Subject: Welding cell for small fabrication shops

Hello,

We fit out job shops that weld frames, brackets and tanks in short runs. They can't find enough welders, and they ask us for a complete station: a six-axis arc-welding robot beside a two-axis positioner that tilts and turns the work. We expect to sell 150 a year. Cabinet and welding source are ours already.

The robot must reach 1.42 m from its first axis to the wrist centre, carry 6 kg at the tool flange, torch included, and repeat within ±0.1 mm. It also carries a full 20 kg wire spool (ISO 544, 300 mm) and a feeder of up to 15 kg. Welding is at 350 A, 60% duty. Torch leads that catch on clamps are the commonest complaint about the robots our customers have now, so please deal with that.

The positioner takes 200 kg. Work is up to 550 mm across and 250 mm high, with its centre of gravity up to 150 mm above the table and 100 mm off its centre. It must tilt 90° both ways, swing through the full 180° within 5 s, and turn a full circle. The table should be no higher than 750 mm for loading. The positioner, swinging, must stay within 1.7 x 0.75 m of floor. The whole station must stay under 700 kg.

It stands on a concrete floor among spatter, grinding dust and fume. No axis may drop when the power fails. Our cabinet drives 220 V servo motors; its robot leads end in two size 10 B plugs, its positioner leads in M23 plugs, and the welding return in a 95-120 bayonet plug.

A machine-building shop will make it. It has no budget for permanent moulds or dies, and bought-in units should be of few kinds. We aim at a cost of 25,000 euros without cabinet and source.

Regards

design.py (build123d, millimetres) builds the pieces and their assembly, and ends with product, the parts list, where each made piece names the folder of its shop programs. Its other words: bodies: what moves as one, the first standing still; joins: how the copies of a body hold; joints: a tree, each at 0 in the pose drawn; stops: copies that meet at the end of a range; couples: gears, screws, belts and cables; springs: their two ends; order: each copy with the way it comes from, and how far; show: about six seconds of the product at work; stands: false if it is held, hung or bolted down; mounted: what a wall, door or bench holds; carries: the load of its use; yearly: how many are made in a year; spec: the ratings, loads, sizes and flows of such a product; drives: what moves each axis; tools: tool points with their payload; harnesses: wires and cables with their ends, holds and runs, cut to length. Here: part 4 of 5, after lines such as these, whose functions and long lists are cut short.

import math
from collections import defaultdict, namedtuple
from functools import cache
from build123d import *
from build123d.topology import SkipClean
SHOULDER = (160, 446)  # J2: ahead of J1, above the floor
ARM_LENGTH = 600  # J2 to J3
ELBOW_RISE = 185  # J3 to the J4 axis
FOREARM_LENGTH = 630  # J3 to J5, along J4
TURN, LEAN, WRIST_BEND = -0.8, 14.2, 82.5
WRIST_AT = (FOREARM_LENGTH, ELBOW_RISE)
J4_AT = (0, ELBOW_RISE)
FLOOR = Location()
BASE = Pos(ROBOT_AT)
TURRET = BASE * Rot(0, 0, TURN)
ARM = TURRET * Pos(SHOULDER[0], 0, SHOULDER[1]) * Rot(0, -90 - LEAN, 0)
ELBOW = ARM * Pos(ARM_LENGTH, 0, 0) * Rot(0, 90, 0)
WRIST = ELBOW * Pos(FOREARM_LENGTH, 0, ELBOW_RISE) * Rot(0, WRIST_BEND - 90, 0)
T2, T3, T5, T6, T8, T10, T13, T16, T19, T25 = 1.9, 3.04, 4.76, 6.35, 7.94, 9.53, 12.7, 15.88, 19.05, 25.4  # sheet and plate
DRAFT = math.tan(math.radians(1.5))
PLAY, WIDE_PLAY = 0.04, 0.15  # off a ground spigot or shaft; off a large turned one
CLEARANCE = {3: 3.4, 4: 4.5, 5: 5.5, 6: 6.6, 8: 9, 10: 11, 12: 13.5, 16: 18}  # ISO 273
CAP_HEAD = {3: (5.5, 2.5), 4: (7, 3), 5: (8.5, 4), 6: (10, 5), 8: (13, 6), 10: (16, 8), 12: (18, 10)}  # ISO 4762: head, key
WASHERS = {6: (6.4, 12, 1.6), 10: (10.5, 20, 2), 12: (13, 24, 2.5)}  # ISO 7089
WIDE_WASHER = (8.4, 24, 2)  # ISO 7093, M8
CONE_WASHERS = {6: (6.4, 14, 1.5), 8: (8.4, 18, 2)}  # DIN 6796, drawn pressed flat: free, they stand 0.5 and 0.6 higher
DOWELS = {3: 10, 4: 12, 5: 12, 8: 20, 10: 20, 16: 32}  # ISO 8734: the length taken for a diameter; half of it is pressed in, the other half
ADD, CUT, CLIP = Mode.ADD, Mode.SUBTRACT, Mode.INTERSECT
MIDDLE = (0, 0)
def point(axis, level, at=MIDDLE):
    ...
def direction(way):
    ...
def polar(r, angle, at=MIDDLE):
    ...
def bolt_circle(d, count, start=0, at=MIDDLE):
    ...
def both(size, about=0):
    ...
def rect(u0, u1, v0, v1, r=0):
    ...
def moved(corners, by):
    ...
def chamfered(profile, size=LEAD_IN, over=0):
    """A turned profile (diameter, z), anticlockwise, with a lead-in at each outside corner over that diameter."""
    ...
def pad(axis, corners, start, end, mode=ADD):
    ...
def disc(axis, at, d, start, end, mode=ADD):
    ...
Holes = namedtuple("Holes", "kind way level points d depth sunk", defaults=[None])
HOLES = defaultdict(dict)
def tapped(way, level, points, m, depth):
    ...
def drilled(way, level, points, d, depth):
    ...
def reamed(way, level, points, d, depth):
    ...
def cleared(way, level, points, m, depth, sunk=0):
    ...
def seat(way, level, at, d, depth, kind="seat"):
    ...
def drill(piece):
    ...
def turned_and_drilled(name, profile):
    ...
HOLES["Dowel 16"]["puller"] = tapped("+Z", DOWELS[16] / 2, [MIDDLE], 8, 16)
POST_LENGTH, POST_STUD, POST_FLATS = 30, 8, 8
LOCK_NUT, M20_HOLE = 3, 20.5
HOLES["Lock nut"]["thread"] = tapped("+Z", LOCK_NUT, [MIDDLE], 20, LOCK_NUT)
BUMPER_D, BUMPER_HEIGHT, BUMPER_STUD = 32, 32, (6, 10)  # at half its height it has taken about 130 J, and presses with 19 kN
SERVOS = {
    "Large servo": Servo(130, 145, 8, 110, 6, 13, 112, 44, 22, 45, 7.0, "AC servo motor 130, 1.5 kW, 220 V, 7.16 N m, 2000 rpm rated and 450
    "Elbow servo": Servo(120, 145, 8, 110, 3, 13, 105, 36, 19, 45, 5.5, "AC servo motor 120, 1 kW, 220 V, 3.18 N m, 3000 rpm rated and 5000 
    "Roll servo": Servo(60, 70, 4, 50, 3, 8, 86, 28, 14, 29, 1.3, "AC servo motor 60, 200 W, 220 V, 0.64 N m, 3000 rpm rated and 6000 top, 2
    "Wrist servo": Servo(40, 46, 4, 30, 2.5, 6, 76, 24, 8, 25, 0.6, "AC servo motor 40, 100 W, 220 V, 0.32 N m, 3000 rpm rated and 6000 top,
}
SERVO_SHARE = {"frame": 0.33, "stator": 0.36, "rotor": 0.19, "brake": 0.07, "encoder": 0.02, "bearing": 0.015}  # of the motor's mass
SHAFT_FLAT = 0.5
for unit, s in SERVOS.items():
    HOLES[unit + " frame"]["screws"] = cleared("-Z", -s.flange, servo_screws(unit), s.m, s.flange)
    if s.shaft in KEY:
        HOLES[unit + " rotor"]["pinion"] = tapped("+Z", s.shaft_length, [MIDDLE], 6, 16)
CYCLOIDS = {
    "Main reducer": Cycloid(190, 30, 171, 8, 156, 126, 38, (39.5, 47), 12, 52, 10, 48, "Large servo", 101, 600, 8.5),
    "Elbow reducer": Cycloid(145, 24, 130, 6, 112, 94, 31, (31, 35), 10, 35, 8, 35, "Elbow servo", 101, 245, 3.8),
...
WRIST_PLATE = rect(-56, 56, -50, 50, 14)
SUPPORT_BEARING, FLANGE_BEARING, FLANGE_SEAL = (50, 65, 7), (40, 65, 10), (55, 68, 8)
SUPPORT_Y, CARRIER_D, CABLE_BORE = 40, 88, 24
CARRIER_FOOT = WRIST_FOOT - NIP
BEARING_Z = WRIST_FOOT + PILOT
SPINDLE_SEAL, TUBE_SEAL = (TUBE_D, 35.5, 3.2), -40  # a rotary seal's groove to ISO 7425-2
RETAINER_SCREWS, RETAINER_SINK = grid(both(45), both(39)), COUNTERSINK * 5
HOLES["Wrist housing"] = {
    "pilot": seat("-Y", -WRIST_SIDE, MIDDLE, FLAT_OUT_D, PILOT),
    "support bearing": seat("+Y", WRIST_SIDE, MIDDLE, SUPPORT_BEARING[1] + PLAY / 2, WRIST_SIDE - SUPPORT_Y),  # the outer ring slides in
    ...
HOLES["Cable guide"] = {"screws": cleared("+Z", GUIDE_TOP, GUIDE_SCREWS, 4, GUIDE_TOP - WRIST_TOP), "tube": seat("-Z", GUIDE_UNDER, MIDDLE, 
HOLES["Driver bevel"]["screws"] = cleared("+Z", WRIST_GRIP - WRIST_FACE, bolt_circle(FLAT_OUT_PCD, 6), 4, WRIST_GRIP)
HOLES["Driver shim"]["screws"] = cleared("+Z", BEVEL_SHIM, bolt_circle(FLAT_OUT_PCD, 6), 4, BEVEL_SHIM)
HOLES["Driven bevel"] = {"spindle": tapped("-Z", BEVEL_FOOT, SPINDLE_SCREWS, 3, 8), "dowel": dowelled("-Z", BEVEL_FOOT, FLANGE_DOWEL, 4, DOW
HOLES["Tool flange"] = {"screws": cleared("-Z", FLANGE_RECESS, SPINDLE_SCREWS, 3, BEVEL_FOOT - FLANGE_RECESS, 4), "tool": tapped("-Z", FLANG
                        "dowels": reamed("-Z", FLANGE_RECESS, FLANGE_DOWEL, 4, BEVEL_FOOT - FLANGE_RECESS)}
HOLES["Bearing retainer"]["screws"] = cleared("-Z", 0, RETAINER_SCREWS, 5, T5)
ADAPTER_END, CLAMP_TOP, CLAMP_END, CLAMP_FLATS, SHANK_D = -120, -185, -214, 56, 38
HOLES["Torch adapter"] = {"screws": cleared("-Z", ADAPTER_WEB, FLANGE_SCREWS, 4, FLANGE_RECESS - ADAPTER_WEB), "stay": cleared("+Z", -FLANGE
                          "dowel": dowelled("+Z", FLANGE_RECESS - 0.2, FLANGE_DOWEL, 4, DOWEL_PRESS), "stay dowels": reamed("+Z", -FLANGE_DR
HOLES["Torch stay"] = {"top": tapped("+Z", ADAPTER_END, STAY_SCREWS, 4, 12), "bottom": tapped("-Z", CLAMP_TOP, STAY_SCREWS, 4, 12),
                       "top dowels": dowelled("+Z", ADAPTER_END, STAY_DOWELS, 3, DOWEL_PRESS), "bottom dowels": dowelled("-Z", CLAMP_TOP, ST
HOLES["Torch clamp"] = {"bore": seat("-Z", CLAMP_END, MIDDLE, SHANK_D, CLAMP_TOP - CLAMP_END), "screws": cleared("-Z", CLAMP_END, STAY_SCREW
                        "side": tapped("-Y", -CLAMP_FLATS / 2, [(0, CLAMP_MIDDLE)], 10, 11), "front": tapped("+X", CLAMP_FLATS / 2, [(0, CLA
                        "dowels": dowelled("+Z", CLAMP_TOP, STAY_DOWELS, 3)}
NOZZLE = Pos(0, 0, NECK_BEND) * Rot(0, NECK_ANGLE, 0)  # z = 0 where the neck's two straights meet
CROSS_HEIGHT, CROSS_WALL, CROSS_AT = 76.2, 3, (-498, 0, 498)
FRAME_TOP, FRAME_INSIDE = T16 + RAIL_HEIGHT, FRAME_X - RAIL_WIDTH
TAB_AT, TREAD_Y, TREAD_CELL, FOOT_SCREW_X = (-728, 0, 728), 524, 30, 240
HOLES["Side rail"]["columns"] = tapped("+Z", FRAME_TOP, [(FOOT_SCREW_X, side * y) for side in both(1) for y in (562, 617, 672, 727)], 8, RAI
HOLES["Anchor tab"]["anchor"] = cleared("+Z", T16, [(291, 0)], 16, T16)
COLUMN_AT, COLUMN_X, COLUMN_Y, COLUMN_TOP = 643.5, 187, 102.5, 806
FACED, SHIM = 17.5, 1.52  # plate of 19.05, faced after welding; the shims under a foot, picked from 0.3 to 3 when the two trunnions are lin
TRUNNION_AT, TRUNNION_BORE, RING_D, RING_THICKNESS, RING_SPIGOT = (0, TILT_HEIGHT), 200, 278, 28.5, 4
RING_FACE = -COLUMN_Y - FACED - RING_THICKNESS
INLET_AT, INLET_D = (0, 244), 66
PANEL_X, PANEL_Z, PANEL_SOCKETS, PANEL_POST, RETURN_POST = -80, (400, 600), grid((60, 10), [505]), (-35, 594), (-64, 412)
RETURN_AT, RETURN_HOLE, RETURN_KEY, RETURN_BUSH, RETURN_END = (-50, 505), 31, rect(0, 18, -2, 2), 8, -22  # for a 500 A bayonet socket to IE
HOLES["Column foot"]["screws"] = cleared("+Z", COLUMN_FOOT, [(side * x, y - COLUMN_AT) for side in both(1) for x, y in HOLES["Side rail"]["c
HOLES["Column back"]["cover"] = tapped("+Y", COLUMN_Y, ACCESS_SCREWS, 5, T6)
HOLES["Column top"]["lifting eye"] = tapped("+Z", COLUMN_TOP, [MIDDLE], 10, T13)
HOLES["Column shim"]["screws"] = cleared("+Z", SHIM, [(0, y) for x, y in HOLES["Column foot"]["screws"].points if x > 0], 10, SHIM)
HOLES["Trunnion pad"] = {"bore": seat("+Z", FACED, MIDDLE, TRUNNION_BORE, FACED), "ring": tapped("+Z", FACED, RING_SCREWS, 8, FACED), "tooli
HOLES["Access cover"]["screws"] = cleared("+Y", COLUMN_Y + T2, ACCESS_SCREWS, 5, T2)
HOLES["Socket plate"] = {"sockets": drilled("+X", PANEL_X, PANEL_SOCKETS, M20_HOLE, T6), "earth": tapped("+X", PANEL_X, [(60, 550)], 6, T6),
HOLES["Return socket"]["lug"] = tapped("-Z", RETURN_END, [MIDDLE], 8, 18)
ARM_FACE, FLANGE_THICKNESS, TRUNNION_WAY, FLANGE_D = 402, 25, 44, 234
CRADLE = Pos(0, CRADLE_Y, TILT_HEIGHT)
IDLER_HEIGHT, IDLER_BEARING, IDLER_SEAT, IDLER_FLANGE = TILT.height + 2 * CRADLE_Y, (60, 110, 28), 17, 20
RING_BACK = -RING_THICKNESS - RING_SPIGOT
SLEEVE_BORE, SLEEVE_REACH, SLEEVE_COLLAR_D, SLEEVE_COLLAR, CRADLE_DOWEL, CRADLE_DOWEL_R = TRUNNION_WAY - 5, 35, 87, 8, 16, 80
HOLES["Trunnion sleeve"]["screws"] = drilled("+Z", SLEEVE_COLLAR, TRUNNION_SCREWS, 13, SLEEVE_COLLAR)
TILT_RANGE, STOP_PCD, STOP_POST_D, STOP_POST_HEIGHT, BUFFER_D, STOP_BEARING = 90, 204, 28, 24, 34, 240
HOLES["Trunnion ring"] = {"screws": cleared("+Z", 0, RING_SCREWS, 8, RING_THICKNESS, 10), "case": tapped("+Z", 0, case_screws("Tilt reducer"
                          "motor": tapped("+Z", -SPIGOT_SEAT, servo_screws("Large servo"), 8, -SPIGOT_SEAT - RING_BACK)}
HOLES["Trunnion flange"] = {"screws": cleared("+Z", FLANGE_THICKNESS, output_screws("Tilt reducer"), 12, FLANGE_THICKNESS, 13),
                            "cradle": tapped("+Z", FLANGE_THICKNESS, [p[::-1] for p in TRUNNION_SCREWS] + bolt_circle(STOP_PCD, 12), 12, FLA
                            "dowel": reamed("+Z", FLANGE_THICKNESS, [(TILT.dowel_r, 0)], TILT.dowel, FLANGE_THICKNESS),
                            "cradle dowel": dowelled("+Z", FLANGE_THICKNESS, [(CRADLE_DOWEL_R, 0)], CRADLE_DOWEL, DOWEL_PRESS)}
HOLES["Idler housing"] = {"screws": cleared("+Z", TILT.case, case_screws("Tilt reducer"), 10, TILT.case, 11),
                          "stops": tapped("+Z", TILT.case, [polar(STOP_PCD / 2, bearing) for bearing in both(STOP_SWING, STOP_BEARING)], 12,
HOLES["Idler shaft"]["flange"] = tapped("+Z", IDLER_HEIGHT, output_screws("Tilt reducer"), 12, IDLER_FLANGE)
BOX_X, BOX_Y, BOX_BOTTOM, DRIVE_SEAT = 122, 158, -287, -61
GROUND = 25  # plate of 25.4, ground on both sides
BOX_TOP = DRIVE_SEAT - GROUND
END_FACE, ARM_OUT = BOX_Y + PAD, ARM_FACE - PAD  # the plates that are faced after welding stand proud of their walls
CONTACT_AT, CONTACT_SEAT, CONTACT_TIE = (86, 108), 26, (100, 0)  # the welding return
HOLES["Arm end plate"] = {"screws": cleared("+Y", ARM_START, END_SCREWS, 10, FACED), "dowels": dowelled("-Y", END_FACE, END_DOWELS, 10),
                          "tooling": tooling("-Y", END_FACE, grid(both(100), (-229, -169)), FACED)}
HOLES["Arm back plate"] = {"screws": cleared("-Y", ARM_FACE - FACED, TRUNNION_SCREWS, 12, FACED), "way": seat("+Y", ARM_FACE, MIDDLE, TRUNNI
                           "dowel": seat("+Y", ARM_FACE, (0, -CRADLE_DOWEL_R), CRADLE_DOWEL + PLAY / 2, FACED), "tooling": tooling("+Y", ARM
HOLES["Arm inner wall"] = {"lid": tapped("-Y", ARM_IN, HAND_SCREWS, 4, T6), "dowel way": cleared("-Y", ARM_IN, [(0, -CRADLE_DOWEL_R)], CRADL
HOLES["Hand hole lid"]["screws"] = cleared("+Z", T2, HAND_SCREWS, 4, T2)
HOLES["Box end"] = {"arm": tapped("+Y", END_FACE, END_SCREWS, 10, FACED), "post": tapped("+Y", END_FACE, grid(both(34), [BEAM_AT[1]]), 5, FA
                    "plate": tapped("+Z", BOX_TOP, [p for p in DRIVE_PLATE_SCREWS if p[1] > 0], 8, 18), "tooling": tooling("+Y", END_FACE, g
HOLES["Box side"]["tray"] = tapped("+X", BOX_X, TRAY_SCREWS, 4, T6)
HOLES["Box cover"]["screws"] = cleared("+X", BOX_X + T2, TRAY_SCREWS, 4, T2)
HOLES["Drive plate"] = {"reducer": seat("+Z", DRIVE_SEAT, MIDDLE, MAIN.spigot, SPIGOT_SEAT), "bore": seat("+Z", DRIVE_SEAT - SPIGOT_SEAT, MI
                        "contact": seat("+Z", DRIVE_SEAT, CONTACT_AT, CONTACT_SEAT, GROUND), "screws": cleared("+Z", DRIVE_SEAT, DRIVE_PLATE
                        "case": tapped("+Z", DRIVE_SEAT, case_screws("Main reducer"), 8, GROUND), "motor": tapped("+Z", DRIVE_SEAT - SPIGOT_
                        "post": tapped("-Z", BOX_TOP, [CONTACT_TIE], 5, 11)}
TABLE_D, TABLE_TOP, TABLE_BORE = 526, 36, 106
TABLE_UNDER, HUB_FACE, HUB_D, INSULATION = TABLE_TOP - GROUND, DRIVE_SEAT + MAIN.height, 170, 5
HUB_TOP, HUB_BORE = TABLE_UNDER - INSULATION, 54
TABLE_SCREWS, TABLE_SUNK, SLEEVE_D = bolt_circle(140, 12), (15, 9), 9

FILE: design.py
HUB_NECK, HUB_UNDER, CLAMP_RING_BORE, CLAMP_RING_TOP = 122, -9.5, 128, -12.5
DRIVE_PINS, DRIVE_PIN_D, DRIVE_PIN_GRIP, DRIVE_PIN_PLAY = bolt_circle(140, 6, 15), 16, 10, 0.4
SLOT_START, SLOT_NECK, SLOT_FOOT = 96, (6, 6), (11, 5)  # DIN 650 T-slot 6: widths and heights
TABLE_HUB = chamfered([(HUB_BORE, HUB_FACE - 2.5), (OUTPUT_RECESS - PLAY, HUB_FACE - 2.5), (OUTPUT_RECESS - PLAY, HUB_FACE), (HUB_NECK, HUB_FACE), (HUB_NECK, HUB_UNDER), (HUB_D, HUB_UNDER),
                       (HUB_D, HUB_TOP), (HUB_BORE, HUB_TOP)])
RING_INSULATOR = chamfered([(HUB_NECK + 0.2, HUB_FACE + 0.5), (CLAMP_RING_BORE - 0.4, HUB_FACE + 0.5), (CLAMP_RING_BORE - 0.4, CLAMP_RING_TOP), (HUB_D + 4, CLAMP_RING_TOP), (HUB_D + 4, HUB_UNDER),
                            (HUB_NECK + 0.2, HUB_UNDER)])
INSULATOR = chamfered([(0, HUB_TOP - PILOT), (HUB_BORE - 0.1, HUB_TOP - PILOT), (HUB_BORE - 0.1, HUB_TOP), (HUB_D, HUB_TOP), (HUB_D, TABLE_UNDER), (TABLE_BORE - 0.1, TABLE_UNDER),
                       (TABLE_BORE - 0.1, TABLE_UNDER + PILOT), (0, TABLE_UNDER + PILOT)])
SLEEVE_TUBE, SLEEVE_WALL, SLEEVE_TOP = SLEEVE_D - 0.5, 1, TABLE_UNDER - 0.5
BOLT_SLEEVE = rect(SLEEVE_TUBE - 2 * SLEEVE_WALL, SLEEVE_TUBE, CLAMP_RING_TOP, SLEEVE_TOP)
DRIVE_PIN = chamfered([(0, HUB_UNDER - HUB_TOP), (DRIVE_PIN_D - PLAY, HUB_UNDER - HUB_TOP), (DRIVE_PIN_D - PLAY, 0), (DRIVE_PIN_D - DRIVE_PIN_PLAY, 1),
                       (DRIVE_PIN_D - DRIVE_PIN_PLAY, INSULATION + DRIVE_PIN_GRIP), (0, INSULATION + DRIVE_PIN_GRIP)], 1)
HOLES["Table hub"] = {"screws": cleared("+Z", HUB_TOP, output_screws("Main reducer"), 12, HUB_TOP - HUB_FACE, 14), "sleeves": drilled("+Z", HUB_TOP, TABLE_SCREWS, SLEEVE_D, HUB_TOP - HUB_UNDER),
                      "dowel": reamed("+Z", HUB_TOP, [(MAIN.dowel_r, 0)], MAIN.dowel, HUB_TOP - HUB_FACE), "pins": reamed("+Z", HUB_TOP, DRIVE_PINS, DRIVE_PIN_D, HUB_TOP - HUB_UNDER)}
HOLES["Ring insulator"]["sleeves"] = drilled("+Z", HUB_UNDER, TABLE_SCREWS, SLEEVE_D, HUB_UNDER - CLAMP_RING_TOP)
HOLES["Clamp ring"]["table"] = tapped("+Z", CLAMP_RING_TOP, TABLE_SCREWS, 6, T10)
HOLES["Table insulator"] = {"sleeves": drilled("+Z", TABLE_UNDER, TABLE_SCREWS, SLEEVE_D, INSULATION), "pins": drilled("+Z", TABLE_UNDER, DRIVE_PINS, DRIVE_PIN_D + 0.5, INSULATION)}

HOLES["Table"] = {"bore": seat("-Z", TABLE_UNDER, MIDDLE, TABLE_BORE, GROUND), "screws": Holes("drill", "+Z", TABLE_TOP, TABLE_SCREWS, CLEARANCE[6], GROUND, TABLE_SUNK),
                  "fixture": tapped("+Z", TABLE_TOP, bolt_circle(226, 4, 45), 10, GROUND), "pins": reamed("-Z", TABLE_UNDER, DRIVE_PINS, DRIVE_PIN_D, DRIVE_PIN_GRIP + 1)}


def make_table_hub():
    return turned_and_drilled("Table hub", TABLE_HUB)


def make_table_insulator():
    return turned_and_drilled("Table insulator", INSULATOR)


def make_bolt_sleeve():
    return turned_and_drilled("Bolt sleeve", BOLT_SLEEVE)


def make_drive_pin():
    return turned_and_drilled("Drive pin", DRIVE_PIN)


def make_ring_insulator():
    return turned_and_drilled("Ring insulator", RING_INSULATOR)


def make_clamp_ring():
    return turned_and_drilled("Clamp ring", rect(CLAMP_RING_BORE, HUB_D, CLAMP_RING_TOP - T10, CLAMP_RING_TOP))


def make_table():
    with BuildPart() as table:
        disc("Z", MIDDLE, TABLE_D, TABLE_UNDER, TABLE_TOP)
        for top, (width, height) in ((TABLE_TOP, SLOT_NECK), (TABLE_TOP - SLOT_NECK[1], SLOT_FOOT)):
            with BuildSketch(Plane.XY.offset(top)):
                with PolarLocations(TABLE_D / 2, 4):
                    SlotCenterToCenter(TABLE_D - 2 * SLOT_START, width)
            extrude(amount=-height, mode=CUT)
        drill("Table")
    return table.part


# The contact runs in graphite grease on the table's bright underside.
HOLDER_TOP, CONTACT_HEAD, CONTACT_END, CONTACT_TRAVEL = DRIVE_SEAT + 18, TABLE_UNDER - 14, BOX_TOP - 22, 4
LUG_THICKNESS, LUG_BARREL, LUG_LENGTH = 4, 21, 54
CONTACT_HOLDER = chamfered([(18.2, BOX_TOP - 4), (CONTACT_SEAT + 0.05, BOX_TOP - 4), (CONTACT_SEAT + 0.05, DRIVE_SEAT), (36, DRIVE_SEAT), (36, HOLDER_TOP), (18.2, HOLDER_TOP)])
CONTACT_POST = chamfered([(0, CONTACT_END), (18, CONTACT_END), (18, HOLDER_TOP + CONTACT_TRAVEL), (23, HOLDER_TOP + CONTACT_TRAVEL), (23, CONTACT_HEAD), (33, CONTACT_HEAD),
                          (33, TABLE_UNDER), (0, TABLE_UNDER)])
CONTACT_SPRING = Spring(3, 30, 6, 54, CONTACT_HEAD - HOLDER_TOP)
HOLES["Contact post"]["lug"] = tapped("-Z", CONTACT_END, [MIDDLE], 8, 18)


def make_contact_holder():
    return turned_and_drilled("Contact holder", CONTACT_HOLDER)


def make_contact_post():
    return turned_and_drilled("Contact post", CONTACT_POST)


HOLES["Cable lug"]["screws"] = cleared("+Z", LUG_THICKNESS, [MIDDLE], 8, LUG_THICKNESS)


def make_cable_lug():
    with BuildPart() as lug:
        pad("Z", [(-14, -13, 12), (14, -13, 12), (14, 16), (6, 26), (-6, 26), (-14, 16)], 0, LUG_THICKNESS)
        disc("Y", (0, LUG_BARREL / 2 - 1), LUG_BARREL, 18, LUG_LENGTH)
        drill("Cable lug")
    return lug.part


# ---------------------------------------------------------------- zero holes
# An axis is mastered with a gauge whose two pins enter a hole on either side of the joint.
ZERO_HOLES = {
    "J1": [("Base", "+Y", 146, (0, 162)), ("Turret", "+Y", 197, (0, 184))],
    "J2": [("Turret", "-X", 55, (-20, SHOULDER[1])), ("Lower arm", "+Z", 86, (0, -95))],
    "J3": [("Lower arm", "+Z", 69, (ARM_LENGTH, -95)), ("Elbow", "-X", WEB[0][0], (-15, 0))],
    "J4": [("Elbow", "+Y", 69, (262, 160)), ("Forearm", "+Y", 66, (288, 160))],
    "J5": [("Forearm", "+Z", 244, (FOREARM_LENGTH, 58.5)), ("Wrist housing", "+Z", WRIST_TOP - PAD, (15, 22))],
    "J6": [("Wrist housing", "-X", WRIST_PLATE[0][0], (0, -72)), ("Tool flange", "-X", -FLANGE_SEAL[0] / 2, (0, -93.5))],
    "tilt": [("Trunnion ring", "-Y", -RING_D / 2, (0, -10)), ("Trunnion flange", "+X", FLANGE_D / 2, (0, 10))],
    "table": [("Drive plate", "-X", -BOX_X, (0, -70)), ("Table hub", "-X", -HUB_D / 2, (0, -2))],
}
for unit, pair in ZERO_HOLES.items():
    for name, way, level, at in pair:
        HOLES[name][unit + " zero"] = reamed(way, level, [at], 3, 5)


# ---------------------------------------------------------------- parts list
GREY, BLACK, BLACKENED, STEEL = "#c9c7d3 paint", "#1b1b1d paint", "blackened steel", "mild steel S235"
PIECES = {}


def made(material, finish, *names):
    PIECES.update({name: {"folder": name.lower().replace(" ", "_"), "material": material, "finish": finish} for name in names})


def bought(sold_as, *parts, **words):
    """The parts (name, material, finish, grams) of one unit."""
    PIECES.update({name: {"bought": sold_as, "material": material, "finish": finish, "grams": round(grams, 1), **words} for name, material, finish, grams in parts})


made("cast iron", GREY, "Base")
made("ductile iron", GREY, "Turret")
made("aluminium A356", GREY, "Lower arm", "Elbow", "Forearm", "Near cover", "Far cover", "Wrist housing")
made("PA12", GREY, "Hood", "Hood cuff")
made("PA12", "black plastic", "Plug hood", "Cable separator")
made("aluminium 6061-T6", "aluminium", "Cable guide")
made("PA12", "white plastic", "Spool hub", "Cable bush", "Sleeve bush")
made("aluminium 5052-H32", GREY, "Rear plate", "Hose saddle")
made("aluminium 6061-T6", "aluminium", "Motor base", "Roll shaft", "Seal carrier", "Torch adapter", "Torch stay", "Torch clamp", "Spool collar")
made(STEEL, GREY, "Connector plate", "Cell hatch", "Stop block", "Stop bush", "Clamp bridge", "Column foot", "Column front", "Column back", "Column side", "Column top", "Column gusset", "Trunnion pad",
     "Access cover", "Socket plate", "Arm side", "Arm inner wall", "Arm outer wall", "Arm back plate", "Arm cap", "Arm end plate", "Arm gusset", "Hand hole lid", "Box end", "Box side",
     "Box floor", "Box cover")
made(STEEL, BLACK, "Side cover", "Top cover", "Spool bracket", "Feeder bracket", "Brake washer", "Axle washer", "Side rail", "End rail", "Cross rail", "Anchor tab")
made(STEEL, BLACKENED, "Bearing retainer", "Roll motor plate", "Wrist motor plate", "Drive plate", "Table", "Clamp ring", "Column shim", "Driver shim")
made("steel C45", BLACKENED, "Spool axle", "Trunnion ring", "Trunnion flange", "Idler housing", "Idler shaft", "Table hub", "Trunnion sleeve", "Stop post")
made("stainless steel 303", "bright steel", "Tool flange")
made("stainless steel 420", "bright steel", "Spindle tube")
made("acetal (POM)", "white plastic", "Guard tube")
made("phenolic laminate", "black plastic", "Table insulator", "Ring insulator", "Bolt sleeve", "Drive pin", "Contact holder")
made("brass C360", "brass", "Contact post")
made("stainless steel 304", "stainless steel", "Contact spring", "Brake spring")
made("FR4", "green plastic", "Encoder board")
made("rubber", "black rubber", "Harness grommet", "Stop pad")
made("felt", "grey felt", "Brake felt")

for unit, s in SERVOS.items():
    looks = {"frame": ("aluminium", BLACK), "stator": ("steel", "copper"), "encoder": ("FR4", "green plastic")}
    bought(s.sold_as, *[(f"{unit} {part}", *looks.get(part, ("steel", "bright steel")), 1000 * s.kg * share) for part, share in SERVO_SHARE.items()])
cut_pinion("Main reducer long pinion", "Main reducer", WALL)
cut_pinion("Main reducer short pinion", "Main reducer", GROUND)
cut_pinion("Elbow reducer pinion", "Elbow reducer", WALL)
cut_pinion("Tilt reducer pinion", "Tilt reducer", -RING_BACK)
for unit, c in CYCLOIDS.items():
    bought(f"two-stage cycloidal reducer {c.d}, {c.ratio} to 1, {c.rated} N m, sealed and greased, with input pinion and main bearings", (unit + " case", "alloy steel", BLACKENED, 430 * c.kg),
           (unit + " output", "alloy steel", BLACKENED, 540 * c.kg), *[(piece, "alloy steel", "bright steel", 5.3 * (tip - PINION_START)) for piece, (name, _, tip) in PINIONS.items() if name == unit])
    bought(f"O-ring {c.spigot - 4} x 2, NBR 70", (unit + " O-ring", "rubber NBR", "black rubber", 1.7))
bought("strain wave reducer, hollow unit 32, 50 to 1, 76 N m, bore 36", ("Roll reducer case", "alloy steel", "grey steel", 3060),
       ("Roll reducer output", "bearing steel", "bright steel", 900), ("Roll reducer input", "alloy steel", "bright steel", 400))
bought("strain wave reducer, flat unit 17 with input shaft and crossed roller bearing, 50 to 1, 16 N m", ("Wrist reducer case", "alloy steel", BLACKENED, 370),
       ("Wrist reducer output", "bearing steel", "bright steel", 190), ("Wrist reducer input", "alloy steel", "bright steel", 70))
for unit, p in PULLEYS.items():
    bought(f"timing pulley HTD 3M, {p.teeth} teeth, {p.belt} mm belt, bore {p.bore}", (unit, "aluminium 6061", "aluminium", p.teeth ** 2 / 55))
BELTS = {"Roll belt": ("Roll motor pulley", "Roll pulley", ROLL_CENTRES),
         "Bend belt": ("Wrist motor pulley", "Wrist pulley", math.dist(WRIST_MOTOR_AT[-1], WRIST_AT)),
         "Twist belt": ("Wrist motor pulley", "Wrist pulley", math.dist(WRIST_MOTOR_AT[1], WRIST_AT))}
for unit, run in BELTS.items():
    bought(f"timing belt round-tooth 3 mm, {PULLEYS[run[0]].belt} wide, endless, {belt_length(*run)} long", (unit, "rubber", "black rubber", 8), flexible=True)
for unit, kind, size, grams in (("Roll bearing", "thin section bearing", ROLL_BEARING, 310), ("Support bearing", "thin section bearing", SUPPORT_BEARING, 52),
                                ("Flange bearing", "crossed roller bearing", FLANGE_BEARING, 150), ("Idler bearing", "self-aligning ball bearing 2212,", IDLER_BEARING, 1100)):
    bought("{} {} x {} x {}, sealed".format(kind, *size), *[(f"{unit} {ring}", "bearing steel", "bright steel", grams / 2) for ring in ("inner", "outer")])
for unit, teeth, grams in (("Driver bevel", DRIVER_TEETH, 280), ("Driven bevel", DRIVEN_TEETH, 340)):
    bought(f"straight bevel gear, module {BEVEL_MODULE}, {teeth} teeth, case-hardened and lapped", (unit, "alloy steel", "bright steel", grams))
bought(f"shim ring DIN 988, 40 x 50 x {BEVEL_SHIM}", ("Driven shim", "steel", "bright steel", 1.7))
bought("rotary shaft seal {} x {} x {}, PTFE slipper on an FKM ring, for a closed groove".format(*SPINDLE_SEAL), ("Spindle seal", "rubber FKM", "black rubber", 2))
bought("radial shaft seal {} x {} x {}, NBR".format(*FLANGE_SEAL), ("Flange seal", "rubber NBR", "black rubber", 14))
bought("robot wire feeder, four rolls, 24 V 65 W gearmotor, gas solenoid valve", ("Feeder body", "aluminium", "#9c9aa0 paint", 3400), ("Feeder foot", "PA6", "black plastic", 450))
bought("torch power pin adapter M12 with gas port", ("Feeder outlet", "brass", "brass", 120))
bought("hose barb M5 for a hose of 4 bore", ("Gas barb", "brass", "brass", 3))
bought("gas hose nipple M10 for a 9 mm hose", ("Feeder nipple", "brass", "brass", 18))
bought("roll pressure knob with M6 stud", ("Feeder knob", "PA6", "black plastic", 25))
bought("air-cooled robot MIG torch 350 A with shock sensor and endless cable swivel", ("Torch body", "PA6", "black plastic", 520), ("Torch swivel", "brass", "black plastic", 90),
       ("Torch shank", "steel", BLACKENED, 120), ("Torch cable nut", "brass", "brass", 85), ("Torch collar", "brass", "brass", 80),
       ("Torch sensor", "aluminium", "aluminium", 90), ("Torch neck nut", "brass", "brass", 170), ("Torch neck", "copper", "black plastic", 190), ("Torch diffuser", "brass", "brass", 60),
       ("Torch nozzle", "copper", "chrome", 70), ("Torch tip", "copper", "copper", 12))
bought("wire spool S300, ISO 544", ("Spool", "PS", "#ececef plastic", 750))
bought("heavy-duty bulkhead socket 10 B, 42 crimp contacts, 250 V 10 A, two latches", ("Base signal socket", "aluminium", "grey paint", 160))
bought("heavy-duty bulkhead socket 10 B, three modules of 3 x 40 A and 4 x 10 A, 830 V, leading earth contact, two latches", ("Base power socket", "aluminium", "grey paint", 210))
bought("M23 panel socket, 5 poles and leading earth, 630 V 28 A", ("Power socket", "brass", "nickel", 60))
bought("M23 panel socket, 12 poles, signal", ("Signal socket", "brass", "nickel", 60))
bought("insulated welding panel socket 95-120, 500 A", ("Return socket", "brass", "brass", 125), ("Return socket shell", "PA6", "black plastic", 25))
bought("rear insulator of a welding panel socket 95-120", ("Return socket bush", "PA6", "black plastic", 11))
bought(f"buffer sleeve {STOP_POST_D} x {BUFFER_D} x {STOP_POST_HEIGHT}, 90 Shore A", ("Stop buffer", "rubber NBR", "black rubber", 8))
bought(f"polyurethane bump stop {BUMPER_D} x {BUMPER_HEIGHT}, 90 Shore A, on a steel foot with an M6 stud", ("Stop bumper", "TPU", "black rubber", 42))
PIECES["Countersunk screw M5x16"] = {"bought": "ISO10642 M5x16", "finish": BLACKENED}
bought("wide washer ISO 7093, M8, 300 HV", ("Wide washer", "steel", "zinc steel", 6))
for m, grams in ((6, 1.4), (8, 3.1)):
    bought(f"conical spring washer DIN 6796, M{m}", (f"Conical washer M{m}", "spring steel", BLACKENED, grams))
bought("tubular cable lug 120 mm2, M8", ("Cable lug", "copper", "tin", 80))
bought("raised-pattern steel tread plate 4.76, sheared to 422 x 1048", ("Tread plate", "steel", "#2c2c2f paint", 16800))
bought("conduit fitting M20 x 1.5, bore 15", ("Hose fitting", "aluminium", "aluminium", 36))
bought("lock nut M20 x 1.5, hexagon 24, 3 thick", ("Lock nut", "brass", "nickel", 6))
bought("membrane grommet for a 66 hole", ("Inlet grommet", "rubber EPDM", "black rubber", 18))
bought("battery holder 2 x AA with leads", ("Cell holder", "PP", "black plastic", 12))
bought("lithium thionyl chloride cell ER14505, 3.6 V, primary", ("Cell", "steel", "blue plastic", 18))
bought("cable tie pillar M5, 30 high, nickel-plated brass", ("Tie post", "brass", "nickel", 14))
PIECES["Washer"] = {"bought": "ISO7089 M6", "finish": BLACKENED}
PIECES.update({f"Hardened washer M{m}": {"bought": f"ISO7089 M{m}", "finish": GREY} for m in (10, 12)})  # 300 HV
for d in (3, 4, 10, CRADLE_DOWEL):
    length = DOWELS[d]
    bought(f"hardened dowel pin ISO {8735 if d == CRADLE_DOWEL else 8734}, {d} x {length}", (f"Dowel {d}", "bearing steel", "bright steel", 0.0062 * d * d * length))
for d in (3, 4, 5, 8, 10):
    bought(f"hardened and ground dowel pin with a diamond head, {d} m6 x {DOWELS[d]}", (f"Diamond pin {d}", "bearing steel", "bright steel", 0.0052 * d * d * DOWELS[d]))
bought("spacer sleeve 3.2 x 6 x 10, nylon", ("Board spacer", "PA6", "white plastic", 0.2))

# ---------------------------------------------------------------- order of assembly
# Screws are class 12.9 and go in with medium threadlocker: M8, M10 and M12 at 37, 74 and 128 N m on iron and steel, a fifth less on aluminium; earth and current screws go in dry.
COPIES, PLACE, BODY, JOINS = defaultdict(list), {}, {}, []
HALF_TURN, FLIP = Rot(0, 0, 180), Rot(180, 0, 0)


def along(way, level, at=MIDDLE):
    """Sets a piece's z along that way."""
    return Location(Plane(point(way, level, at), x_dir=point(way, 0, (1, 0)), z_dir=direction(way)))


def spot(frame, *at):
    return [round(v, 4) for v in (frame * Pos(*at)).position]


def heading(frame, way):
    way = direction(way) if isinstance(way, str) else Vector(way).normalized()
    return [round(v, 7) for v in (frame * Pos(way)).position - frame.position]


def join(kind, copy, *others):
    JOINS.extend([copy, other, kind] for other in others)

class Bench:
    """The steps that build one sub-assembly, in its own frame."""

    def __init__(self, name, frame, body):
        self.name, self.frame, self.body, self.steps = name, frame, body, []

    def copy(self, piece, at=FLOOR, body=None, frame=None):
        name = f"{piece}-{len(COPIES[piece]) + 1}"
        COPIES[piece].append(name)
        PLACE[name], BODY[name] = (self.frame if frame is None else frame) * at, body or self.body
        return name

    def step(self, copies, way=None, travel=40, frame=None):
        self.steps.append({"put": copies, "from": heading(self.frame if frame is None else frame, way), "travel": travel} if way else {"put": copies})
        return copies

    def put(self, piece, way=None, travel=40, at=FLOOR, body=None):
        return self.step([self.copy(piece, at, body)], way, travel)[0]

    def weld(self, piece, way, *others, at=FLOOR, travel=60):
        copy = self.put(piece, way, travel, at)
        join("weld", copy, *others)
        return copy

    def mount(self, bench, way=None, travel=80):
        self.steps.append({"group": bench.name, "steps": bench.steps})
        self.step(["@" + bench.name], way, travel)

    def drive_in(self, piece, copy, way, level, points, travel, aside=None):
        """aside gives, for a point, the move that takes its piece on into the open."""
        pieces = [self.copy(piece, along(way, level, p), BODY[copy], PLACE[copy]) for p in points]
        if not aside:
            return self.step(pieces, way, travel, PLACE[copy])
        for name, p in zip(pieces, points):
            self.steps.append({"put": [name], "path": [[move.length * v for v in heading(PLACE[copy], move)] for move in (direction(way) * travel, Vector(aside(p)))]})
        return pieces

    def screw(self, copy, length, holes="screws", painted=False, travel=0, aside=None):
        """Cap screws through a copy's clearance holes."""
        holes = HOLES[copy.rpartition("-")[0]][holes] if isinstance(holes, str) else holes
        m = max(m for m in CAP_HEAD if m < holes.d)
        piece = f"{'Painted screw' if painted else 'Screw'} M{m}x{length}"
        PIECES[piece] = {"bought": f"ISO4762 M{m}x{length}", "finish": GREY if painted else BLACKENED}
        sunk = holes.sunk[1] * (1 if holes.way[0] == "-" else -1) if holes.sunk else 0
        return self.drive_in(piece, copy, holes.way, holes.level + sunk, holes.points, travel or length + abs(sunk) + 2, aside)

    def set_screw(self, copy, label, length, level=None, painted=False):
        holes = HOLES[copy.rpartition("-")[0]][label]
        piece = f"{'Painted set screw' if painted else 'Set screw'} M{holes.d}x{length}"
        PIECES[piece] = {"bought": f"ISO4026 M{holes.d}x{length}", "finish": GREY if painted else BLACKENED}
        self.drive_in(piece, copy, holes.way, holes.level if level is None else level, holes.points, length + 3)

    def washered_screw(self, copy, length, label, m):
        holes = HOLES[copy.rpartition("-")[0]][label]
        self.drive_in(f"Hardened washer M{m}", copy, holes.way, holes.level + holes.sunk[1], holes.points, 15)
        self.screw(copy, length, holes._replace(sunk=None), painted=True)

    def sprung_screw(self, copy, m, length, level, points):
        """Cap screws on conical washers, on a face that looks along the copy's z."""
        self.drive_in(f"Conical washer M{m}", copy, "+Z", level, points, 15)
        self.screw(copy, length, cleared("+Z", level + CONE_WASHERS[m][2], points, m, 0), travel=length + 12)

    def lug(self, way, at, body=None):
        """At 15 N m the copper bears 25 MPa under the wide washer and 55 on its stud; the conical one follows its set."""
        copy = self.put("Cable lug", way, 15, at, body)
        self.drive_in("Wide washer", copy, "+Z", LUG_THICKNESS, [MIDDLE], 15)
        self.sprung_screw(copy, 8, 20, LUG_THICKNESS + WIDE_WASHER[2], [MIDDLE])

    def dowel(self, copy, label="dowel", travel=0, relief=None):
        """relief: the last pin is a diamond pin, relieved along this bearing."""
        holes = HOLES[copy.rpartition("-")[0]][label]
        d = round(holes.d)
        pins = [(f"Dowel {d}", along(holes.way, holes.level, at)) for at in holes.points]
        if relief is not None:
            pins[-1] = f"Diamond pin {d}", pins[-1][1] * Rot(0, 0, relief)
        join("press", copy, *self.step([self.copy(*pin, BODY[copy], PLACE[copy]) for pin in pins], holes.way, travel or DOWELS[d] + 2, PLACE[copy]))

    def fit(self, piece, copy, label):
        """Screws a fitting into a copy's tapped holes."""
        holes = HOLES[copy.rpartition("-")[0]][label]
        self.drive_in(piece, copy, holes.way, holes.level, holes.points, 15)

    def lock_in(self, piece, copy, label, k=0):
        """Holds a fitting in one of a sheet's holes by its lock nut."""
        holes = HOLES[copy.rpartition("-")[0]][label]
        self.drive_in(piece, copy, holes.way, holes.level, [holes.points[k]], 15)
        self.drive_in("Lock nut", copy, "-" + holes.way[1], holes.level - holes.depth, [holes.points[k]], 10)

    def earth_screw(self, copy, length):
        """For the site's bonding lead, on a spot that is masked from the paint."""
        holes = HOLES[copy.rpartition("-")[0]]["earth"]
        self.drive_in("Washer", copy, holes.way, holes.level, holes.points, 15)
        self.screw(copy, length, cleared(holes.way, holes.level + WASHERS[6][2], holes.points, holes.d, WASHERS[6][2]))

    def posts(self, copy, way, level, points, travel=POST_STUD + 2, aside=None):
        return self.drive_in("Tie post", copy, way, level, points, travel, aside)

    def servo(self, name, rotor, at=FLOOR, way=None):
        parts = [self.copy(f"{name} {part}", at, rotor if part == "rotor" else None) for part in SERVO_SHARE]
        parts.append(self.copy(name + " bearing", at * Pos(0, 0, -0.85 * SERVOS[name].body)))
        return self.step(parts, way, 70, self.frame * at)[0]

    def bearing(self, name, way, at, inner, outer):
        return self.step([self.copy(name + " inner", at, inner), self.copy(name + " outer", at, outer)], way)

    def pulley(self, name, at, body):
        copy = self.step([self.copy(name, at, body)], "+Z", 30, self.frame * at)[0]
        self.set_screw(copy, "set screw", 5, PULLEYS[name].bore / 2 - SHAFT_FLAT + 5)
        return copy

    def belt(self, name, at):  # an endless belt is slipped over its pulleys with the motor slid in, and tensioned by sliding it out
        self.steps.append({"put": [self.copy(name, at)], "in_place": "wound"})

    def buffers(self, copy, at, half, lean=0):
        """Glues a stop pad on both flanks of a block or lug; at: its middle, with y toward a flank and z toward its tip."""
        for turn in (FLOOR, HALF_TURN):
            place = at * turn * Pos(0, half, 0) * Rot(lean - 90, 0, 0)
            join("glue", self.step([self.copy("Stop pad", place)], "+Z", 10, self.frame * place)[0], copy)

    def stop_post(self, copy, way, level, points):
        for post in self.drive_in("Stop post", copy, way, level, points, 10):
            self.screw(post, 30, cleared("+Z", 12, [MIDDLE], 12, 12))
            join("glue", post, *self.drive_in("Stop buffer", post, "+Z", 0, [MIDDLE], STOP_POST_HEIGHT + 2))

    def gear_up(self, axis, gear, at, link, clocked, sockets, ports, through=False):
        """A cycloidal reducer on one side of a wall and its motor on the other. The output, the motor's sockets and the grease ports are turned by three angles;
        through: the case screws pass the wall, and come later."""
        name, wall, tip = PINIONS[gear]
        c, motor, rotor = CYCLOIDS[name], Pos(0, 0, -wall) * Rot(0, 0, sockets), axis + " rotor"
        reducer = Bench(axis + " reducer", self.frame * at, self.body)
        case, output = reducer.step([reducer.copy(name + " case", Rot(0, 0, ports)), reducer.copy(name + " output", Rot(0, 0, clocked), link)])
        reducer.put(name + " O-ring", "-Z", 70, Pos(0, 0, -SPIGOT_LENGTH / 2))
        reducer.dowel(output, relief=0)
        for port in ("grease inlet", "grease outlet"):
            reducer.set_screw(case, port, 8, c.d / 2 - 0.5)
        self.mount(reducer, tuple(heading(at, "+Z")))
        if not through:
            self.screw(case, 5 * round((c.case - c.m + 13) / 5))
        servo = Bench(axis + " motor", self.frame * at * motor, self.body)
        frame = servo.servo(c.servo, rotor)
        pinion = servo.put(gear, "+Z", body=rotor)
        servo.screw(pinion, 16)
        self.mount(servo, tuple(heading(at, "-Z")), tip + 10)
        self.screw(frame, 25)
        MOTORS[axis] = frame
        COUPLES.append({"follows": rotor, "drive": axis, "ratio": c.ratio, "between": [pinion, output], "unit": True})


MOTORS, COUPLES = {}, []

# Base and turret
cell = Bench("cell", BASE, "ground")
cell.earth_screw(cell.put("Base"), 12)
loop_foot, = cell.posts("Base-1", "+Z", BASE_FLOOR, [polar(*LOOP_POST)])
cell.screw(cell.put("Stop block", "+Z", at=Pos(STOP_X, 0, STOP_SEAT)), 45)
cell.set_screw("Base-1", "grease", 8, DRUM_D / 2 - 2.5)
j1_drive = Bench("J1 drive", TURRET, "turret")
j1_drive.put("Motor base", at=Pos(0, 0, J1_SEAT))
turret = Bench("turret", TURRET, "turret")
turret.put("Turret")
j1_drive.gear_up("J1", "Main reducer long pinion", along("-Z", J1_SEAT), "ground", TURN, -90, 180, through=True)
turret.mount(j1_drive, "-Z", 230)
turret.screw("Main reducer case-1", 90)
loop_head, = turret.posts("Turret-1", "-Z", TURRET_UNDER, [polar(*LOOP_POST)])
near_post, = turret.posts("Turret-1", "+Z", TURRET_FLOOR, FLOOR_POSTS[:1], 30, lambda p: (0, -150, 0))
far_post, = turret.posts("Turret-1", "+Z", TURRET_FLOOR, FLOOR_POSTS[1:], 220)
cell.mount(turret, "+Z", 120)
cell.screw("Base-1", 50)
cell.frame, cell.body = TURRET, "turret"
cell.gear_up("J2", "Main reducer long pinion", along("-Y", EAR_NEAR, SHOULDER), "lower arm", 90 + LEAN + ROW_TURN, 180, 90)
cell.set_screw("Turret-1", "vent", 10, EAR_PLUG_Z - 4)
join("glue", cell.put("Harness grommet", "-Y", at=along("+X", NOTCH_X - 8, NOTCH_AT)), "Turret-1")

# Lower arm
cell.frame, cell.body = ARM, "lower arm"
arm = Bench("lower arm", ARM, "lower arm")
arm.put("Lower arm")
for at in BUMPER_SEATS:
    arm.step([arm.copy("Stop bumper", at)], "+Z", BUMPER_HOLE.depth, ARM * at)
arm.buffers("Lower arm-1", along("+Y", ARM_INNER + J3_LUG_HEIGHT - 7, J3_LUG_AT), J3_LUG_HALF + 7 * DRAFT, math.degrees(DRAFT))
cell.mount(arm, "-Y", 60)
cell.washered_screw("Lower arm-1", 50, "J2", 12)
for bridge, saddle in zip(BRIDGE_AT, SADDLE_AT):
    cell.screw(cell.put("Clamp bridge", "-Y", 60, along("-Y", BRIDGE_Y, bridge)), 10)
    cell.screw(cell.put("Hose saddle", "-Y", at=along("-Y", SADDLE_Y, saddle)), 20, painted=True)

# Elbow, with the J3 and J4 drives
elbow = Bench("elbow", ELBOW, "elbow")
elbow.put("Elbow")
elbow.gear_up("J3", "Elbow reducer pinion", along("-Y", WEB_NEAR), "lower arm", -90, 90, 225)
for at in J3_STOPS:
    elbow.screw(elbow.put("Stop bush", "-Y", at=along("-Y", SHELF_Y, at)), 30, painted=True)
roll = along("+X", ROLL_SEAT, J4_AT)
elbow.step([elbow.copy("Roll reducer case", roll), elbow.copy("Roll reducer output", roll, "forearm"), elbow.copy("Roll reducer input", roll, "J4 input")], "-X", 100)
elbow.screw("Roll reducer case-1", 20)
elbow.screw(elbow.put("Roll pulley", "-X", at=roll * Pos(0, 0, ROLL_IN + 2) * FLIP, body="J4 input"), 12)
roll_belt_x = ROLL_SEAT + ROLL_IN + 2 - belt_middle("Roll pulley")
j4_motor = Bench("J4 motor", ELBOW, "elbow")

j4_motor.put("Roll motor plate", at=along("+X", BELT_CASE_FRONT, ROLL_MOTOR_AT))
MOTORS["J4"] = j4_motor.servo("Roll servo", "J4 rotor", along("-X", BELT_CASE_FRONT + T5, ROLL_MOTOR_AT) * Rot(0, 0, -90), "-Z")
j4_motor.screw(MOTORS["J4"], 12)
j4_motor.pulley("Roll motor pulley", along("-X", roll_belt_x + belt_middle("Roll motor pulley"), ROLL_MOTOR_AT) * Rot(0, 0, -90), "J4 rotor")
elbow.mount(j4_motor, "+X")
elbow.screw("Roll motor plate-1", 16)
elbow.belt("Roll belt", along("+X", roll_belt_x, ROLL_MOTOR_AT) * HALF_TURN)
roll_shaft = Bench("roll shaft", ELBOW * along("+X", SHAFT_START, J4_AT), "forearm")
roll_shaft.dowel(roll_shaft.put("Roll shaft"), "reducer dowel", relief=90)
roll_shaft.dowel("Roll shaft-1", "forearm dowel", relief=90)
elbow.mount(roll_shaft, "+X", 100)
inner, outer = elbow.bearing("Roll bearing", "+X", along("+X", ELBOW_FRONT - ROLL_BEARING[2], J4_AT), "forearm", "elbow")
join("press", inner, "Roll shaft-1")
join("glue", outer, "Elbow-1")  # retaining compound, of the grade that a puller frees
elbow.screw(elbow.put("Rear plate", "-X", at=along("+X", ELBOW_BACK - T5)), 12)
elbow.screw(elbow.put("Guard tube", "-X", 100, along("+X", ELBOW_BACK - T5, J4_AT)), 10)
upper_post, lower_post = elbow.posts("Rear plate-1", "-Z", 0, REAR_POSTS)
elbow.set_screw("Elbow-1", "vent", 10, WEB[1][1] + 1)
hood_post, = elbow.posts("Elbow-1", "-Y", HOOD_SIDE - 8, [HOOD_POST])
cell.mount(elbow, "+Y", 40)
cell.washered_screw("Lower arm-1", 50, "J3", 10)
cell.set_screw("Lower arm-1", "grease plugs", 10, ARM_FLOOR + 1)

# Wrist
spindle = Bench("spindle", WRIST, "flange")
spindle.put("Tool flange")
carrier = Bench("seal", WRIST, "wrist")
carrier.put("Seal carrier")
join("press", carrier.put("Flange seal", "-Z", at=Pos(0, 0, WRIST_FOOT - FLANGE_SEAL[2])), "Seal carrier-1")
spindle.mount(carrier, "+Z")
inner, outer = spindle.bearing("Flange bearing", "+Z", Pos(0, 0, BEARING_Z), "flange", "wrist")
spindle.put("Driven shim", "+Z", at=Pos(0, 0, BEARING_Z + FLANGE_BEARING[2]))
bevel = Bench("driven bevel", WRIST, "flange")
bevel.dowel(bevel.put("Driven bevel"))
bevel.put("Spindle seal", "+Z", at=Pos(0, 0, TUBE_SEAL))
spindle.mount(bevel, "+Z")
spindle.screw("Tool flange-1", 25)
wrist = Bench("wrist", WRIST, "wrist")
wrist.put("Wrist housing")
wrist.mount(spindle, "-Z")
join("press", inner, "Tool flange-1")
join("press", outer, "Wrist housing-1")
wrist.drive_in("Countersunk screw M5x16", wrist.put("Bearing retainer", "-Z", at=Pos(0, 0, CARRIER_FOOT - T5)), "-Z", 0, RETAINER_SCREWS, 18)
for port in ("grease", "grease outlet"):
    wrist.set_screw("Wrist housing-1", port, 8, painted=True)

# Forearm, with the J5 and J6 drives
forearm = Bench("forearm", ELBOW, "forearm")
forearm.put("Forearm")
join("glue", forearm.put("Cable separator", "-X", at=along("+X", HUB_X + PILOT, J4_AT)), "Forearm-1")
forearm.mount(wrist, "+X", 150)
for side, way, back, axis, link, belt in ((-1, "-Y", "+Y", "J5", "wrist", "Bend belt"), (1, "+Y", "-Y", "J6", "J6 bevel", "Twist belt")):
    gearing, at = Bench(axis + " reducer", ELBOW, "forearm"), along(back, side * FORK_SEAT, WRIST_AT)
    case, output, shaft = gearing.step([gearing.copy("Wrist reducer case", at), gearing.copy("Wrist reducer output", along(back, side * FORK_SEAT), link, WRIST),
                                        gearing.copy("Wrist reducer input", at, axis + " input")])
    if axis == "J6":
        gearing.frame = WRIST
        bevel = Bench("driver bevel", WRIST, link)
        bevel.put("Driver bevel", at=along("-Y", 0))
        join("press", bevel.bearing("Support bearing", "+Y", along("+Y", SUPPORT_Y), link, "wrist")[0], "Driver bevel-1")
        gearing.put("Driver shim", "-Y", at=along("-Y", WRIST_FACE), body=link)
        gearing.mount(bevel, "-Y")
        gearing.screw("Driver bevel-1", 20)
    forearm.mount(gearing, way)
    forearm.screw(case, 16)
    if axis == "J5":
        forearm.screw("Wrist housing-1", 20)
    motor = Bench(axis + " motor", ELBOW * along(way, side * FORK_SEAT, WRIST_MOTOR_AT[side]), "forearm")
    plate = motor.put("Wrist motor plate")
    MOTORS[axis] = motor.servo("Wrist servo", axis + " rotor", Rot(0, 0, 90 * side), "-Z")
    motor.screw(MOTORS[axis], 10, aside=lambda p: (2 * p[0], 2 * p[1], 0))
    small = motor.pulley("Wrist motor pulley", Pos(0, 0, FLAT_FLANGE + 1) * Rot(0, 0, 90 * side), axis + " rotor")
    forearm.mount(motor, way, 130)
    forearm.screw(plate, 12)
    large = gearing.pulley("Wrist pulley", gearing.frame.inverse() * ELBOW * along(way, side * (FORK_SEAT + FLAT_FLANGE + 1), WRIST_AT), axis + " input")
    slope = math.degrees(math.atan2(WRIST_MOTOR_AT[side][1] - ELBOW_RISE, FOREARM_LENGTH - WRIST_MOTOR_AT[side][0]))
    forearm.belt(belt, along(way, side * (FORK_SEAT + FLAT_FLANGE + 1 + belt_middle("Wrist pulley")), WRIST_MOTOR_AT[side]) * Rot(0, 0, side * slope))
    COUPLES += [{"follows": axis + " input", "drive": "J5" if axis == "J5" else link, "ratio": -STRAIN_WAVE_RATIO, "between": [shaft, output], "unit": True},
                {"follows": axis + " rotor", "drive": axis + " input", "between": [small, large], "belt": belt + "-1"}]
forearm.frame, forearm.body = WRIST, "wrist"
guide = Bench("cable guide", WRIST, "wrist")
join("press", guide.put("Cable guide"), guide.put("Spindle tube", "-Z"))
forearm.mount(guide, "+Z", 130)
forearm.screw("Cable guide-1", 10)
cell.frame, cell.body = ELBOW, "forearm"
cell.mount(forearm, "+X", SEPARATOR_LENGTH + 10)
cell.screw("Forearm-1", 100, travel=275, aside=lambda p: (0, 0, 250))
cell.screw(cell.put("Near cover", "-Y"), 20)
cell.screw(cell.put("Far cover", "+Y"), 20)
COUPLES[:0] = [{"follows": "J4 input", "drive": "J4", "ratio": -STRAIN_WAVE_RATIO, "between": ["Roll reducer input-1", "Roll reducer output-1"], "unit": True},
               {"follows": "J4 rotor", "drive": "J4 input", "between": ["Roll motor pulley-1", "Roll pulley-1"], "belt": "Roll belt-1"},
               {"follows": "J6 bevel", "drive": "J6", "ratio": -DRIVEN_TEETH / DRIVER_TEETH, "between": ["Driver bevel-1", "Driven bevel-1"]}]

# Wire feeder
feeder = Bench("feeder", ELBOW, "elbow")
feeder.put("Feeder body")
feeder.screw(feeder.put("Feeder foot", "-Z", 60), 16)
feeder.screw(feeder.put("Feeder bracket", "-Z", at=Pos(0, SHELF_Y, 0)), 20)
feeder.screw("Feeder body-1", 16, cleared("+Y", FEEDER_SIDE, HOLES["Feeder body"]["welding lead"].points, 10, 0))
feeder.fit("Feeder outlet", "Feeder body-1", "outlet")
feeder.fit("Feeder nipple", "Feeder foot-1", "nipple")
feeder.fit("Gas barb", "Feeder foot-1", "gas")
feeder.fit("Gas barb", "Feeder outlet-1", "gas")
feeder.fit("Feeder knob", "Feeder body-1", "knobs")
feeder.screw("Feeder body-1", 6, cleared("-Y", FEEDER_LID, LID_SCREWS, 3, 0))
cell.mount(feeder, "-X", 120)
cell.screw("Feeder bracket-1", 25, HOLES["Feeder bracket"]["elbow"]._replace(points=FEEDER_SCREWS[1:]))
cell.screw(cell.put("Stop bush", "-Y", 15, along("-Y", SHELF_Y, FEEDER_SCREWS[0]), "elbow"), 35, painted=True)

# Torch
mount = Bench("torch mount", WRIST, "flange")
mount.dowel(mount.put("Torch stay"), "top dowels", relief=90)
mount.dowel("Torch stay-1", "bottom dowels", relief=90)
mount.screw(mount.put("Torch adapter", "+Z"), 20, "stay")
mount.dowel("Torch adapter-1", relief=90)
cell.frame, cell.body = WRIST, "flange"
cell.mount(mount, "-Z")
cell.screw("Torch adapter-1", 20)
cell.screw(cell.put("Torch clamp", "-Z"), 20)
cell.step([*[cell.copy("Torch " + part) for part in ("body", "shank", "cable nut", "collar", "sensor", "neck nut", "neck")],
           *[cell.copy("Torch " + part, NOZZLE) for part in ("diffuser", "nozzle", "tip")], cell.copy("Torch swivel", body="wrist")], "-Z", 100)  # the cable keeps its swivel from turning
cell.set_screw("Torch clamp-1", "side", 10, -(SHANK_D - PLAY) / 2 - 10)
cell.set_screw("Torch clamp-1", "front", 10, (SHANK_D - PLAY) / 2 + 10)

# Connector plate; the harness follows it, then the covers
RING_TERMINAL = 1
panel = Bench("connector plate", BASE * along("-X", BOX_BACK) * HALF_TURN, "ground")
panel.put("Connector plate")
for piece, at in zip(SOCKET_CONTACTS, SOCKET_AT):
    panel.screw(panel.put(piece, "+Z", at=Pos(*at, T5)), 10)
panel.step([panel.copy("Board spacer", Pos(*at, -BOARD_GAP)) for at in moved(BOARD_SCREWS, BOARD_AT)], "-Z")
panel.screw(panel.put("Encoder board", "-Z", at=Pos(*BOARD_AT, -BOARD_GAP) * FLIP), 16)
earth_screw, = panel.screw("Connector plate-1", 6, cleared("-Z", -RING_TERMINAL, [EARTH_AT], 4, RING_TERMINAL))
hatch = Bench("cell hatch", panel.frame * Pos(*CELLS_AT, T5), "ground")
hatch.put("Cell hatch")
hatch.screw(hatch.put("Cell holder", "-Z", at=FLIP), 6)
for x in both(8):
    join("snap", hatch.put("Cell", "-Z", at=FLIP * Pos(x, 0, 9.5)), "Cell holder-1")
panel.mount(hatch, "+Z")
panel.screw("Cell hatch-1", 8)
cell.frame = BASE
cell.mount(panel, "-X")
cell.screw("Connector plate-1", 16)
cell.frame, cell.body = ELBOW, "elbow"
for at in WINDOW_AT.values():
    cell.screw(cell.put("Plug hood", "-Z", 120, Pos(*at), "forearm"), 10)
hood = Bench("hood", ELBOW, "elbow")
join("glue", hood.put("Hood"), hood.put("Hood cuff", tuple(heading(SPOUT, "-Z"))))
cell.mount(hood, "-Y", 130)
cell.screw("Hood-1", 16, "side")
cell.screw("Hood-1", 16, "top")
side_cover = Bench("side cover", TURRET * along("-Y", -SIDE_Y), "turret")
side_cover.lock_in("Hose fitting", side_cover.put("Side cover"), "fitting")
cell.frame, cell.body = TURRET, "turret"
cell.mount(side_cover, "-Y", 40)
cell.screw("Side cover-1", 10)
cell.screw(cell.put("Top cover", "+Z", at=Pos(0, 0, DECK_Z)), 10)

# Spool
cell.screw(cell.put("Spool bracket", "+Y", at=Pos(0, SIDE_Y, 0)), 20)
cell.frame = SPOOL = TURRET * along("+Y", SIDE_Y + BRACKET_PLATE, SPOOL_AT)
join("glue", cell.put("Brake washer", "+Z"), cell.put("Brake felt", "+Z", at=Pos(0, 0, T3)))
cell.put("Spool axle", "+Z", at=Pos(0, 0, T3))
cell.screw("Spool bracket-1", 25, "axle")
cell.put("Spool hub", "+Z", 130, body="spool")
cell.put("Brake spring", "+Z", 60, Pos(0, 0, AXLE_END - BRAKE_SPRING.fitted))
cell.screw(cell.put("Axle washer", "+Z", at=Pos(0, 0, AXLE_END)), 20)
cell.put("Spool", "+Z", 130, Pos(0, 0, SPOOL_SEAT), "spool")
cell.screw(cell.put("Spool collar", "+Z", at=Pos(0, 0, SPOOL_SEAT + SPOOL_WIDTH), body="spool"), 70)

# Positioner frame; all welds are MAG. After welding the rails are drilled; the trunnion pads and the cradle's joints are faced and bored with each weldment on its fixture
frame = Bench("frame", FLOOR, "ground")
right = frame.put("Side rail")
crosses = [frame.weld("Cross rail", "-X", right, at=Pos(0, y)) for y in CROSS_AT]
left = frame.weld("Side rail", "-X", *crosses, at=HALF_TURN)
frame.weld("End rail", "+Y", left, right)
frame.weld("End rail", "-Y", left, right, at=HALF_TURN)
for y in TAB_AT:
    frame.weld("Anchor tab", "-Z", right, at=Pos(0, y))
    frame.weld("Anchor tab", "-Z", left, at=HALF_TURN * Pos(0, y))
frame.weld("Tread plate", "+Z", *crosses, at=Pos(0, 0, FRAME_TOP - T5))
cell.frame, cell.body = FLOOR, "ground"
cell.mount(frame, "+X", 200)

# Columns: the tilt drive in the far one, the idler in the near one, which is shimmed and set in line with the cradle before its screws are tightened
FAR, NEAR = Pos(0, COLUMN_AT), HALF_TURN * Pos(0, COLUMN_AT)

for name, place in (("drive column", FAR), ("idler column", NEAR)):
    column, trunnion = Bench(name, place, "ground"), along("-Y", RING_FACE, TRUNNION_AT)
    foot = column.put("Column foot")
    front = column.weld("Column front", "+Z", foot)
    column.weld("Trunnion pad", "-Y", front, at=along("-Y", -COLUMN_Y, TRUNNION_AT))
    sides = [column.weld("Column side", "+Y", foot, front, at=at) for at in (FLOOR, HALF_TURN)]
    plate = column.weld("Socket plate", "+Y", front, travel=200)
    back = column.weld("Column back", "+Y", foot, plate, *sides)
    column.weld("Column top", "+Z", front, back, *sides)
    column.weld("Column gusset", "+X", foot, sides[0], travel=90)
    column.weld("Column gusset", "-X", foot, sides[1], at=HALF_TURN, travel=90)
    join("snap", column.put("Inlet grommet", "+Y", at=along("+Y", COLUMN_Y, INLET_AT)), back)
    for k, piece in enumerate(("Power socket", "Signal socket")):
        column.lock_in(piece, plate, "sockets", k)
    column.earth_screw(plate, 8)
    column.screw(column.put("Trunnion ring", "-Y", at=trunnion), 30)
    if place is FAR:
        column.gear_up("tilt", "Tilt reducer pinion", trunnion, "cradle", -90, 180, 180)
    else:
        column_post, = column.posts(plate, "+X", PANEL_X, [PANEL_POST])
        socket = along("+X", PANEL_X, RETURN_AT)
        column.step([column.copy("Return socket", socket), column.copy("Return socket shell", socket)], "+X", 30)
        column.put("Return socket bush", "-X", 20, socket * Pos(0, 0, -T6 - RETURN_BUSH))
        column.put("Lock nut", "-X", 15, socket * Pos(0, 0, -T6 - RETURN_BUSH - LOCK_NUT))
        column.lug("-X", socket * Pos(0, 0, RETURN_END) * FLIP)
        socket_post, = column.posts(plate, "-X", PANEL_X - T6, [RETURN_POST])
        column.screw(column.put("Idler housing", "-Y", at=trunnion), 50)
        column.stop_post("Idler housing-1", "+Z", TILT.case, HOLES["Idler housing"]["stops"].points)
        inner, outer = column.bearing("Idler bearing", "-Y", trunnion * Pos(0, 0, IDLER_SEAT), "cradle", "ground")
        join("press", inner, column.put("Idler shaft", "-Y", 60, trunnion * Rot(0, 0, 90), "cradle"))
        join("glue", column.put("Cable bush", "+Y", 70, trunnion * Pos(0, 0, IDLER_SEAT - 4), "cradle"), "Idler shaft-1")
    flange = Bench(name + "'s flange", place * trunnion * Pos(0, 0, TILT.height if place is FAR else IDLER_HEIGHT) * Rot(0, 0, -90), "cradle")
    plate = flange.put("Trunnion flange")
    if place is NEAR:
        flange.stop_post(plate, "-Z", -PILOT, [polar(STOP_PCD / 2, STOP_BEARING + 90)])
    column.mount(flange, "-Y")
    column.screw(plate, 30)
    cell.step([cell.copy("Column shim", place * Pos(x, 0, FRAME_TOP)) for x in both(FOOT_SCREW_X)], "+Z")
    cell.mount(column, "+Z")
    cell.screw(foot, 25, painted=True)

# Cradle
cradle = Bench("cradle", CRADLE, "cradle")
floor = cradle.put("Box floor")
ends = [cradle.weld("Box end", "+Z", floor, at=at) for at in (FLOOR, HALF_TURN)]
cradle.weld("Box side", "+X", floor, *ends)
cradle.weld("Box side", "-X", floor, *ends, at=HALF_TURN)
return_post, box_post = cradle.posts(ends[1], "-Y", END_FACE - FACED, HOLES["Box end"]["post"].points)
for copy in ends:
    cradle.dowel(copy, "dowels")
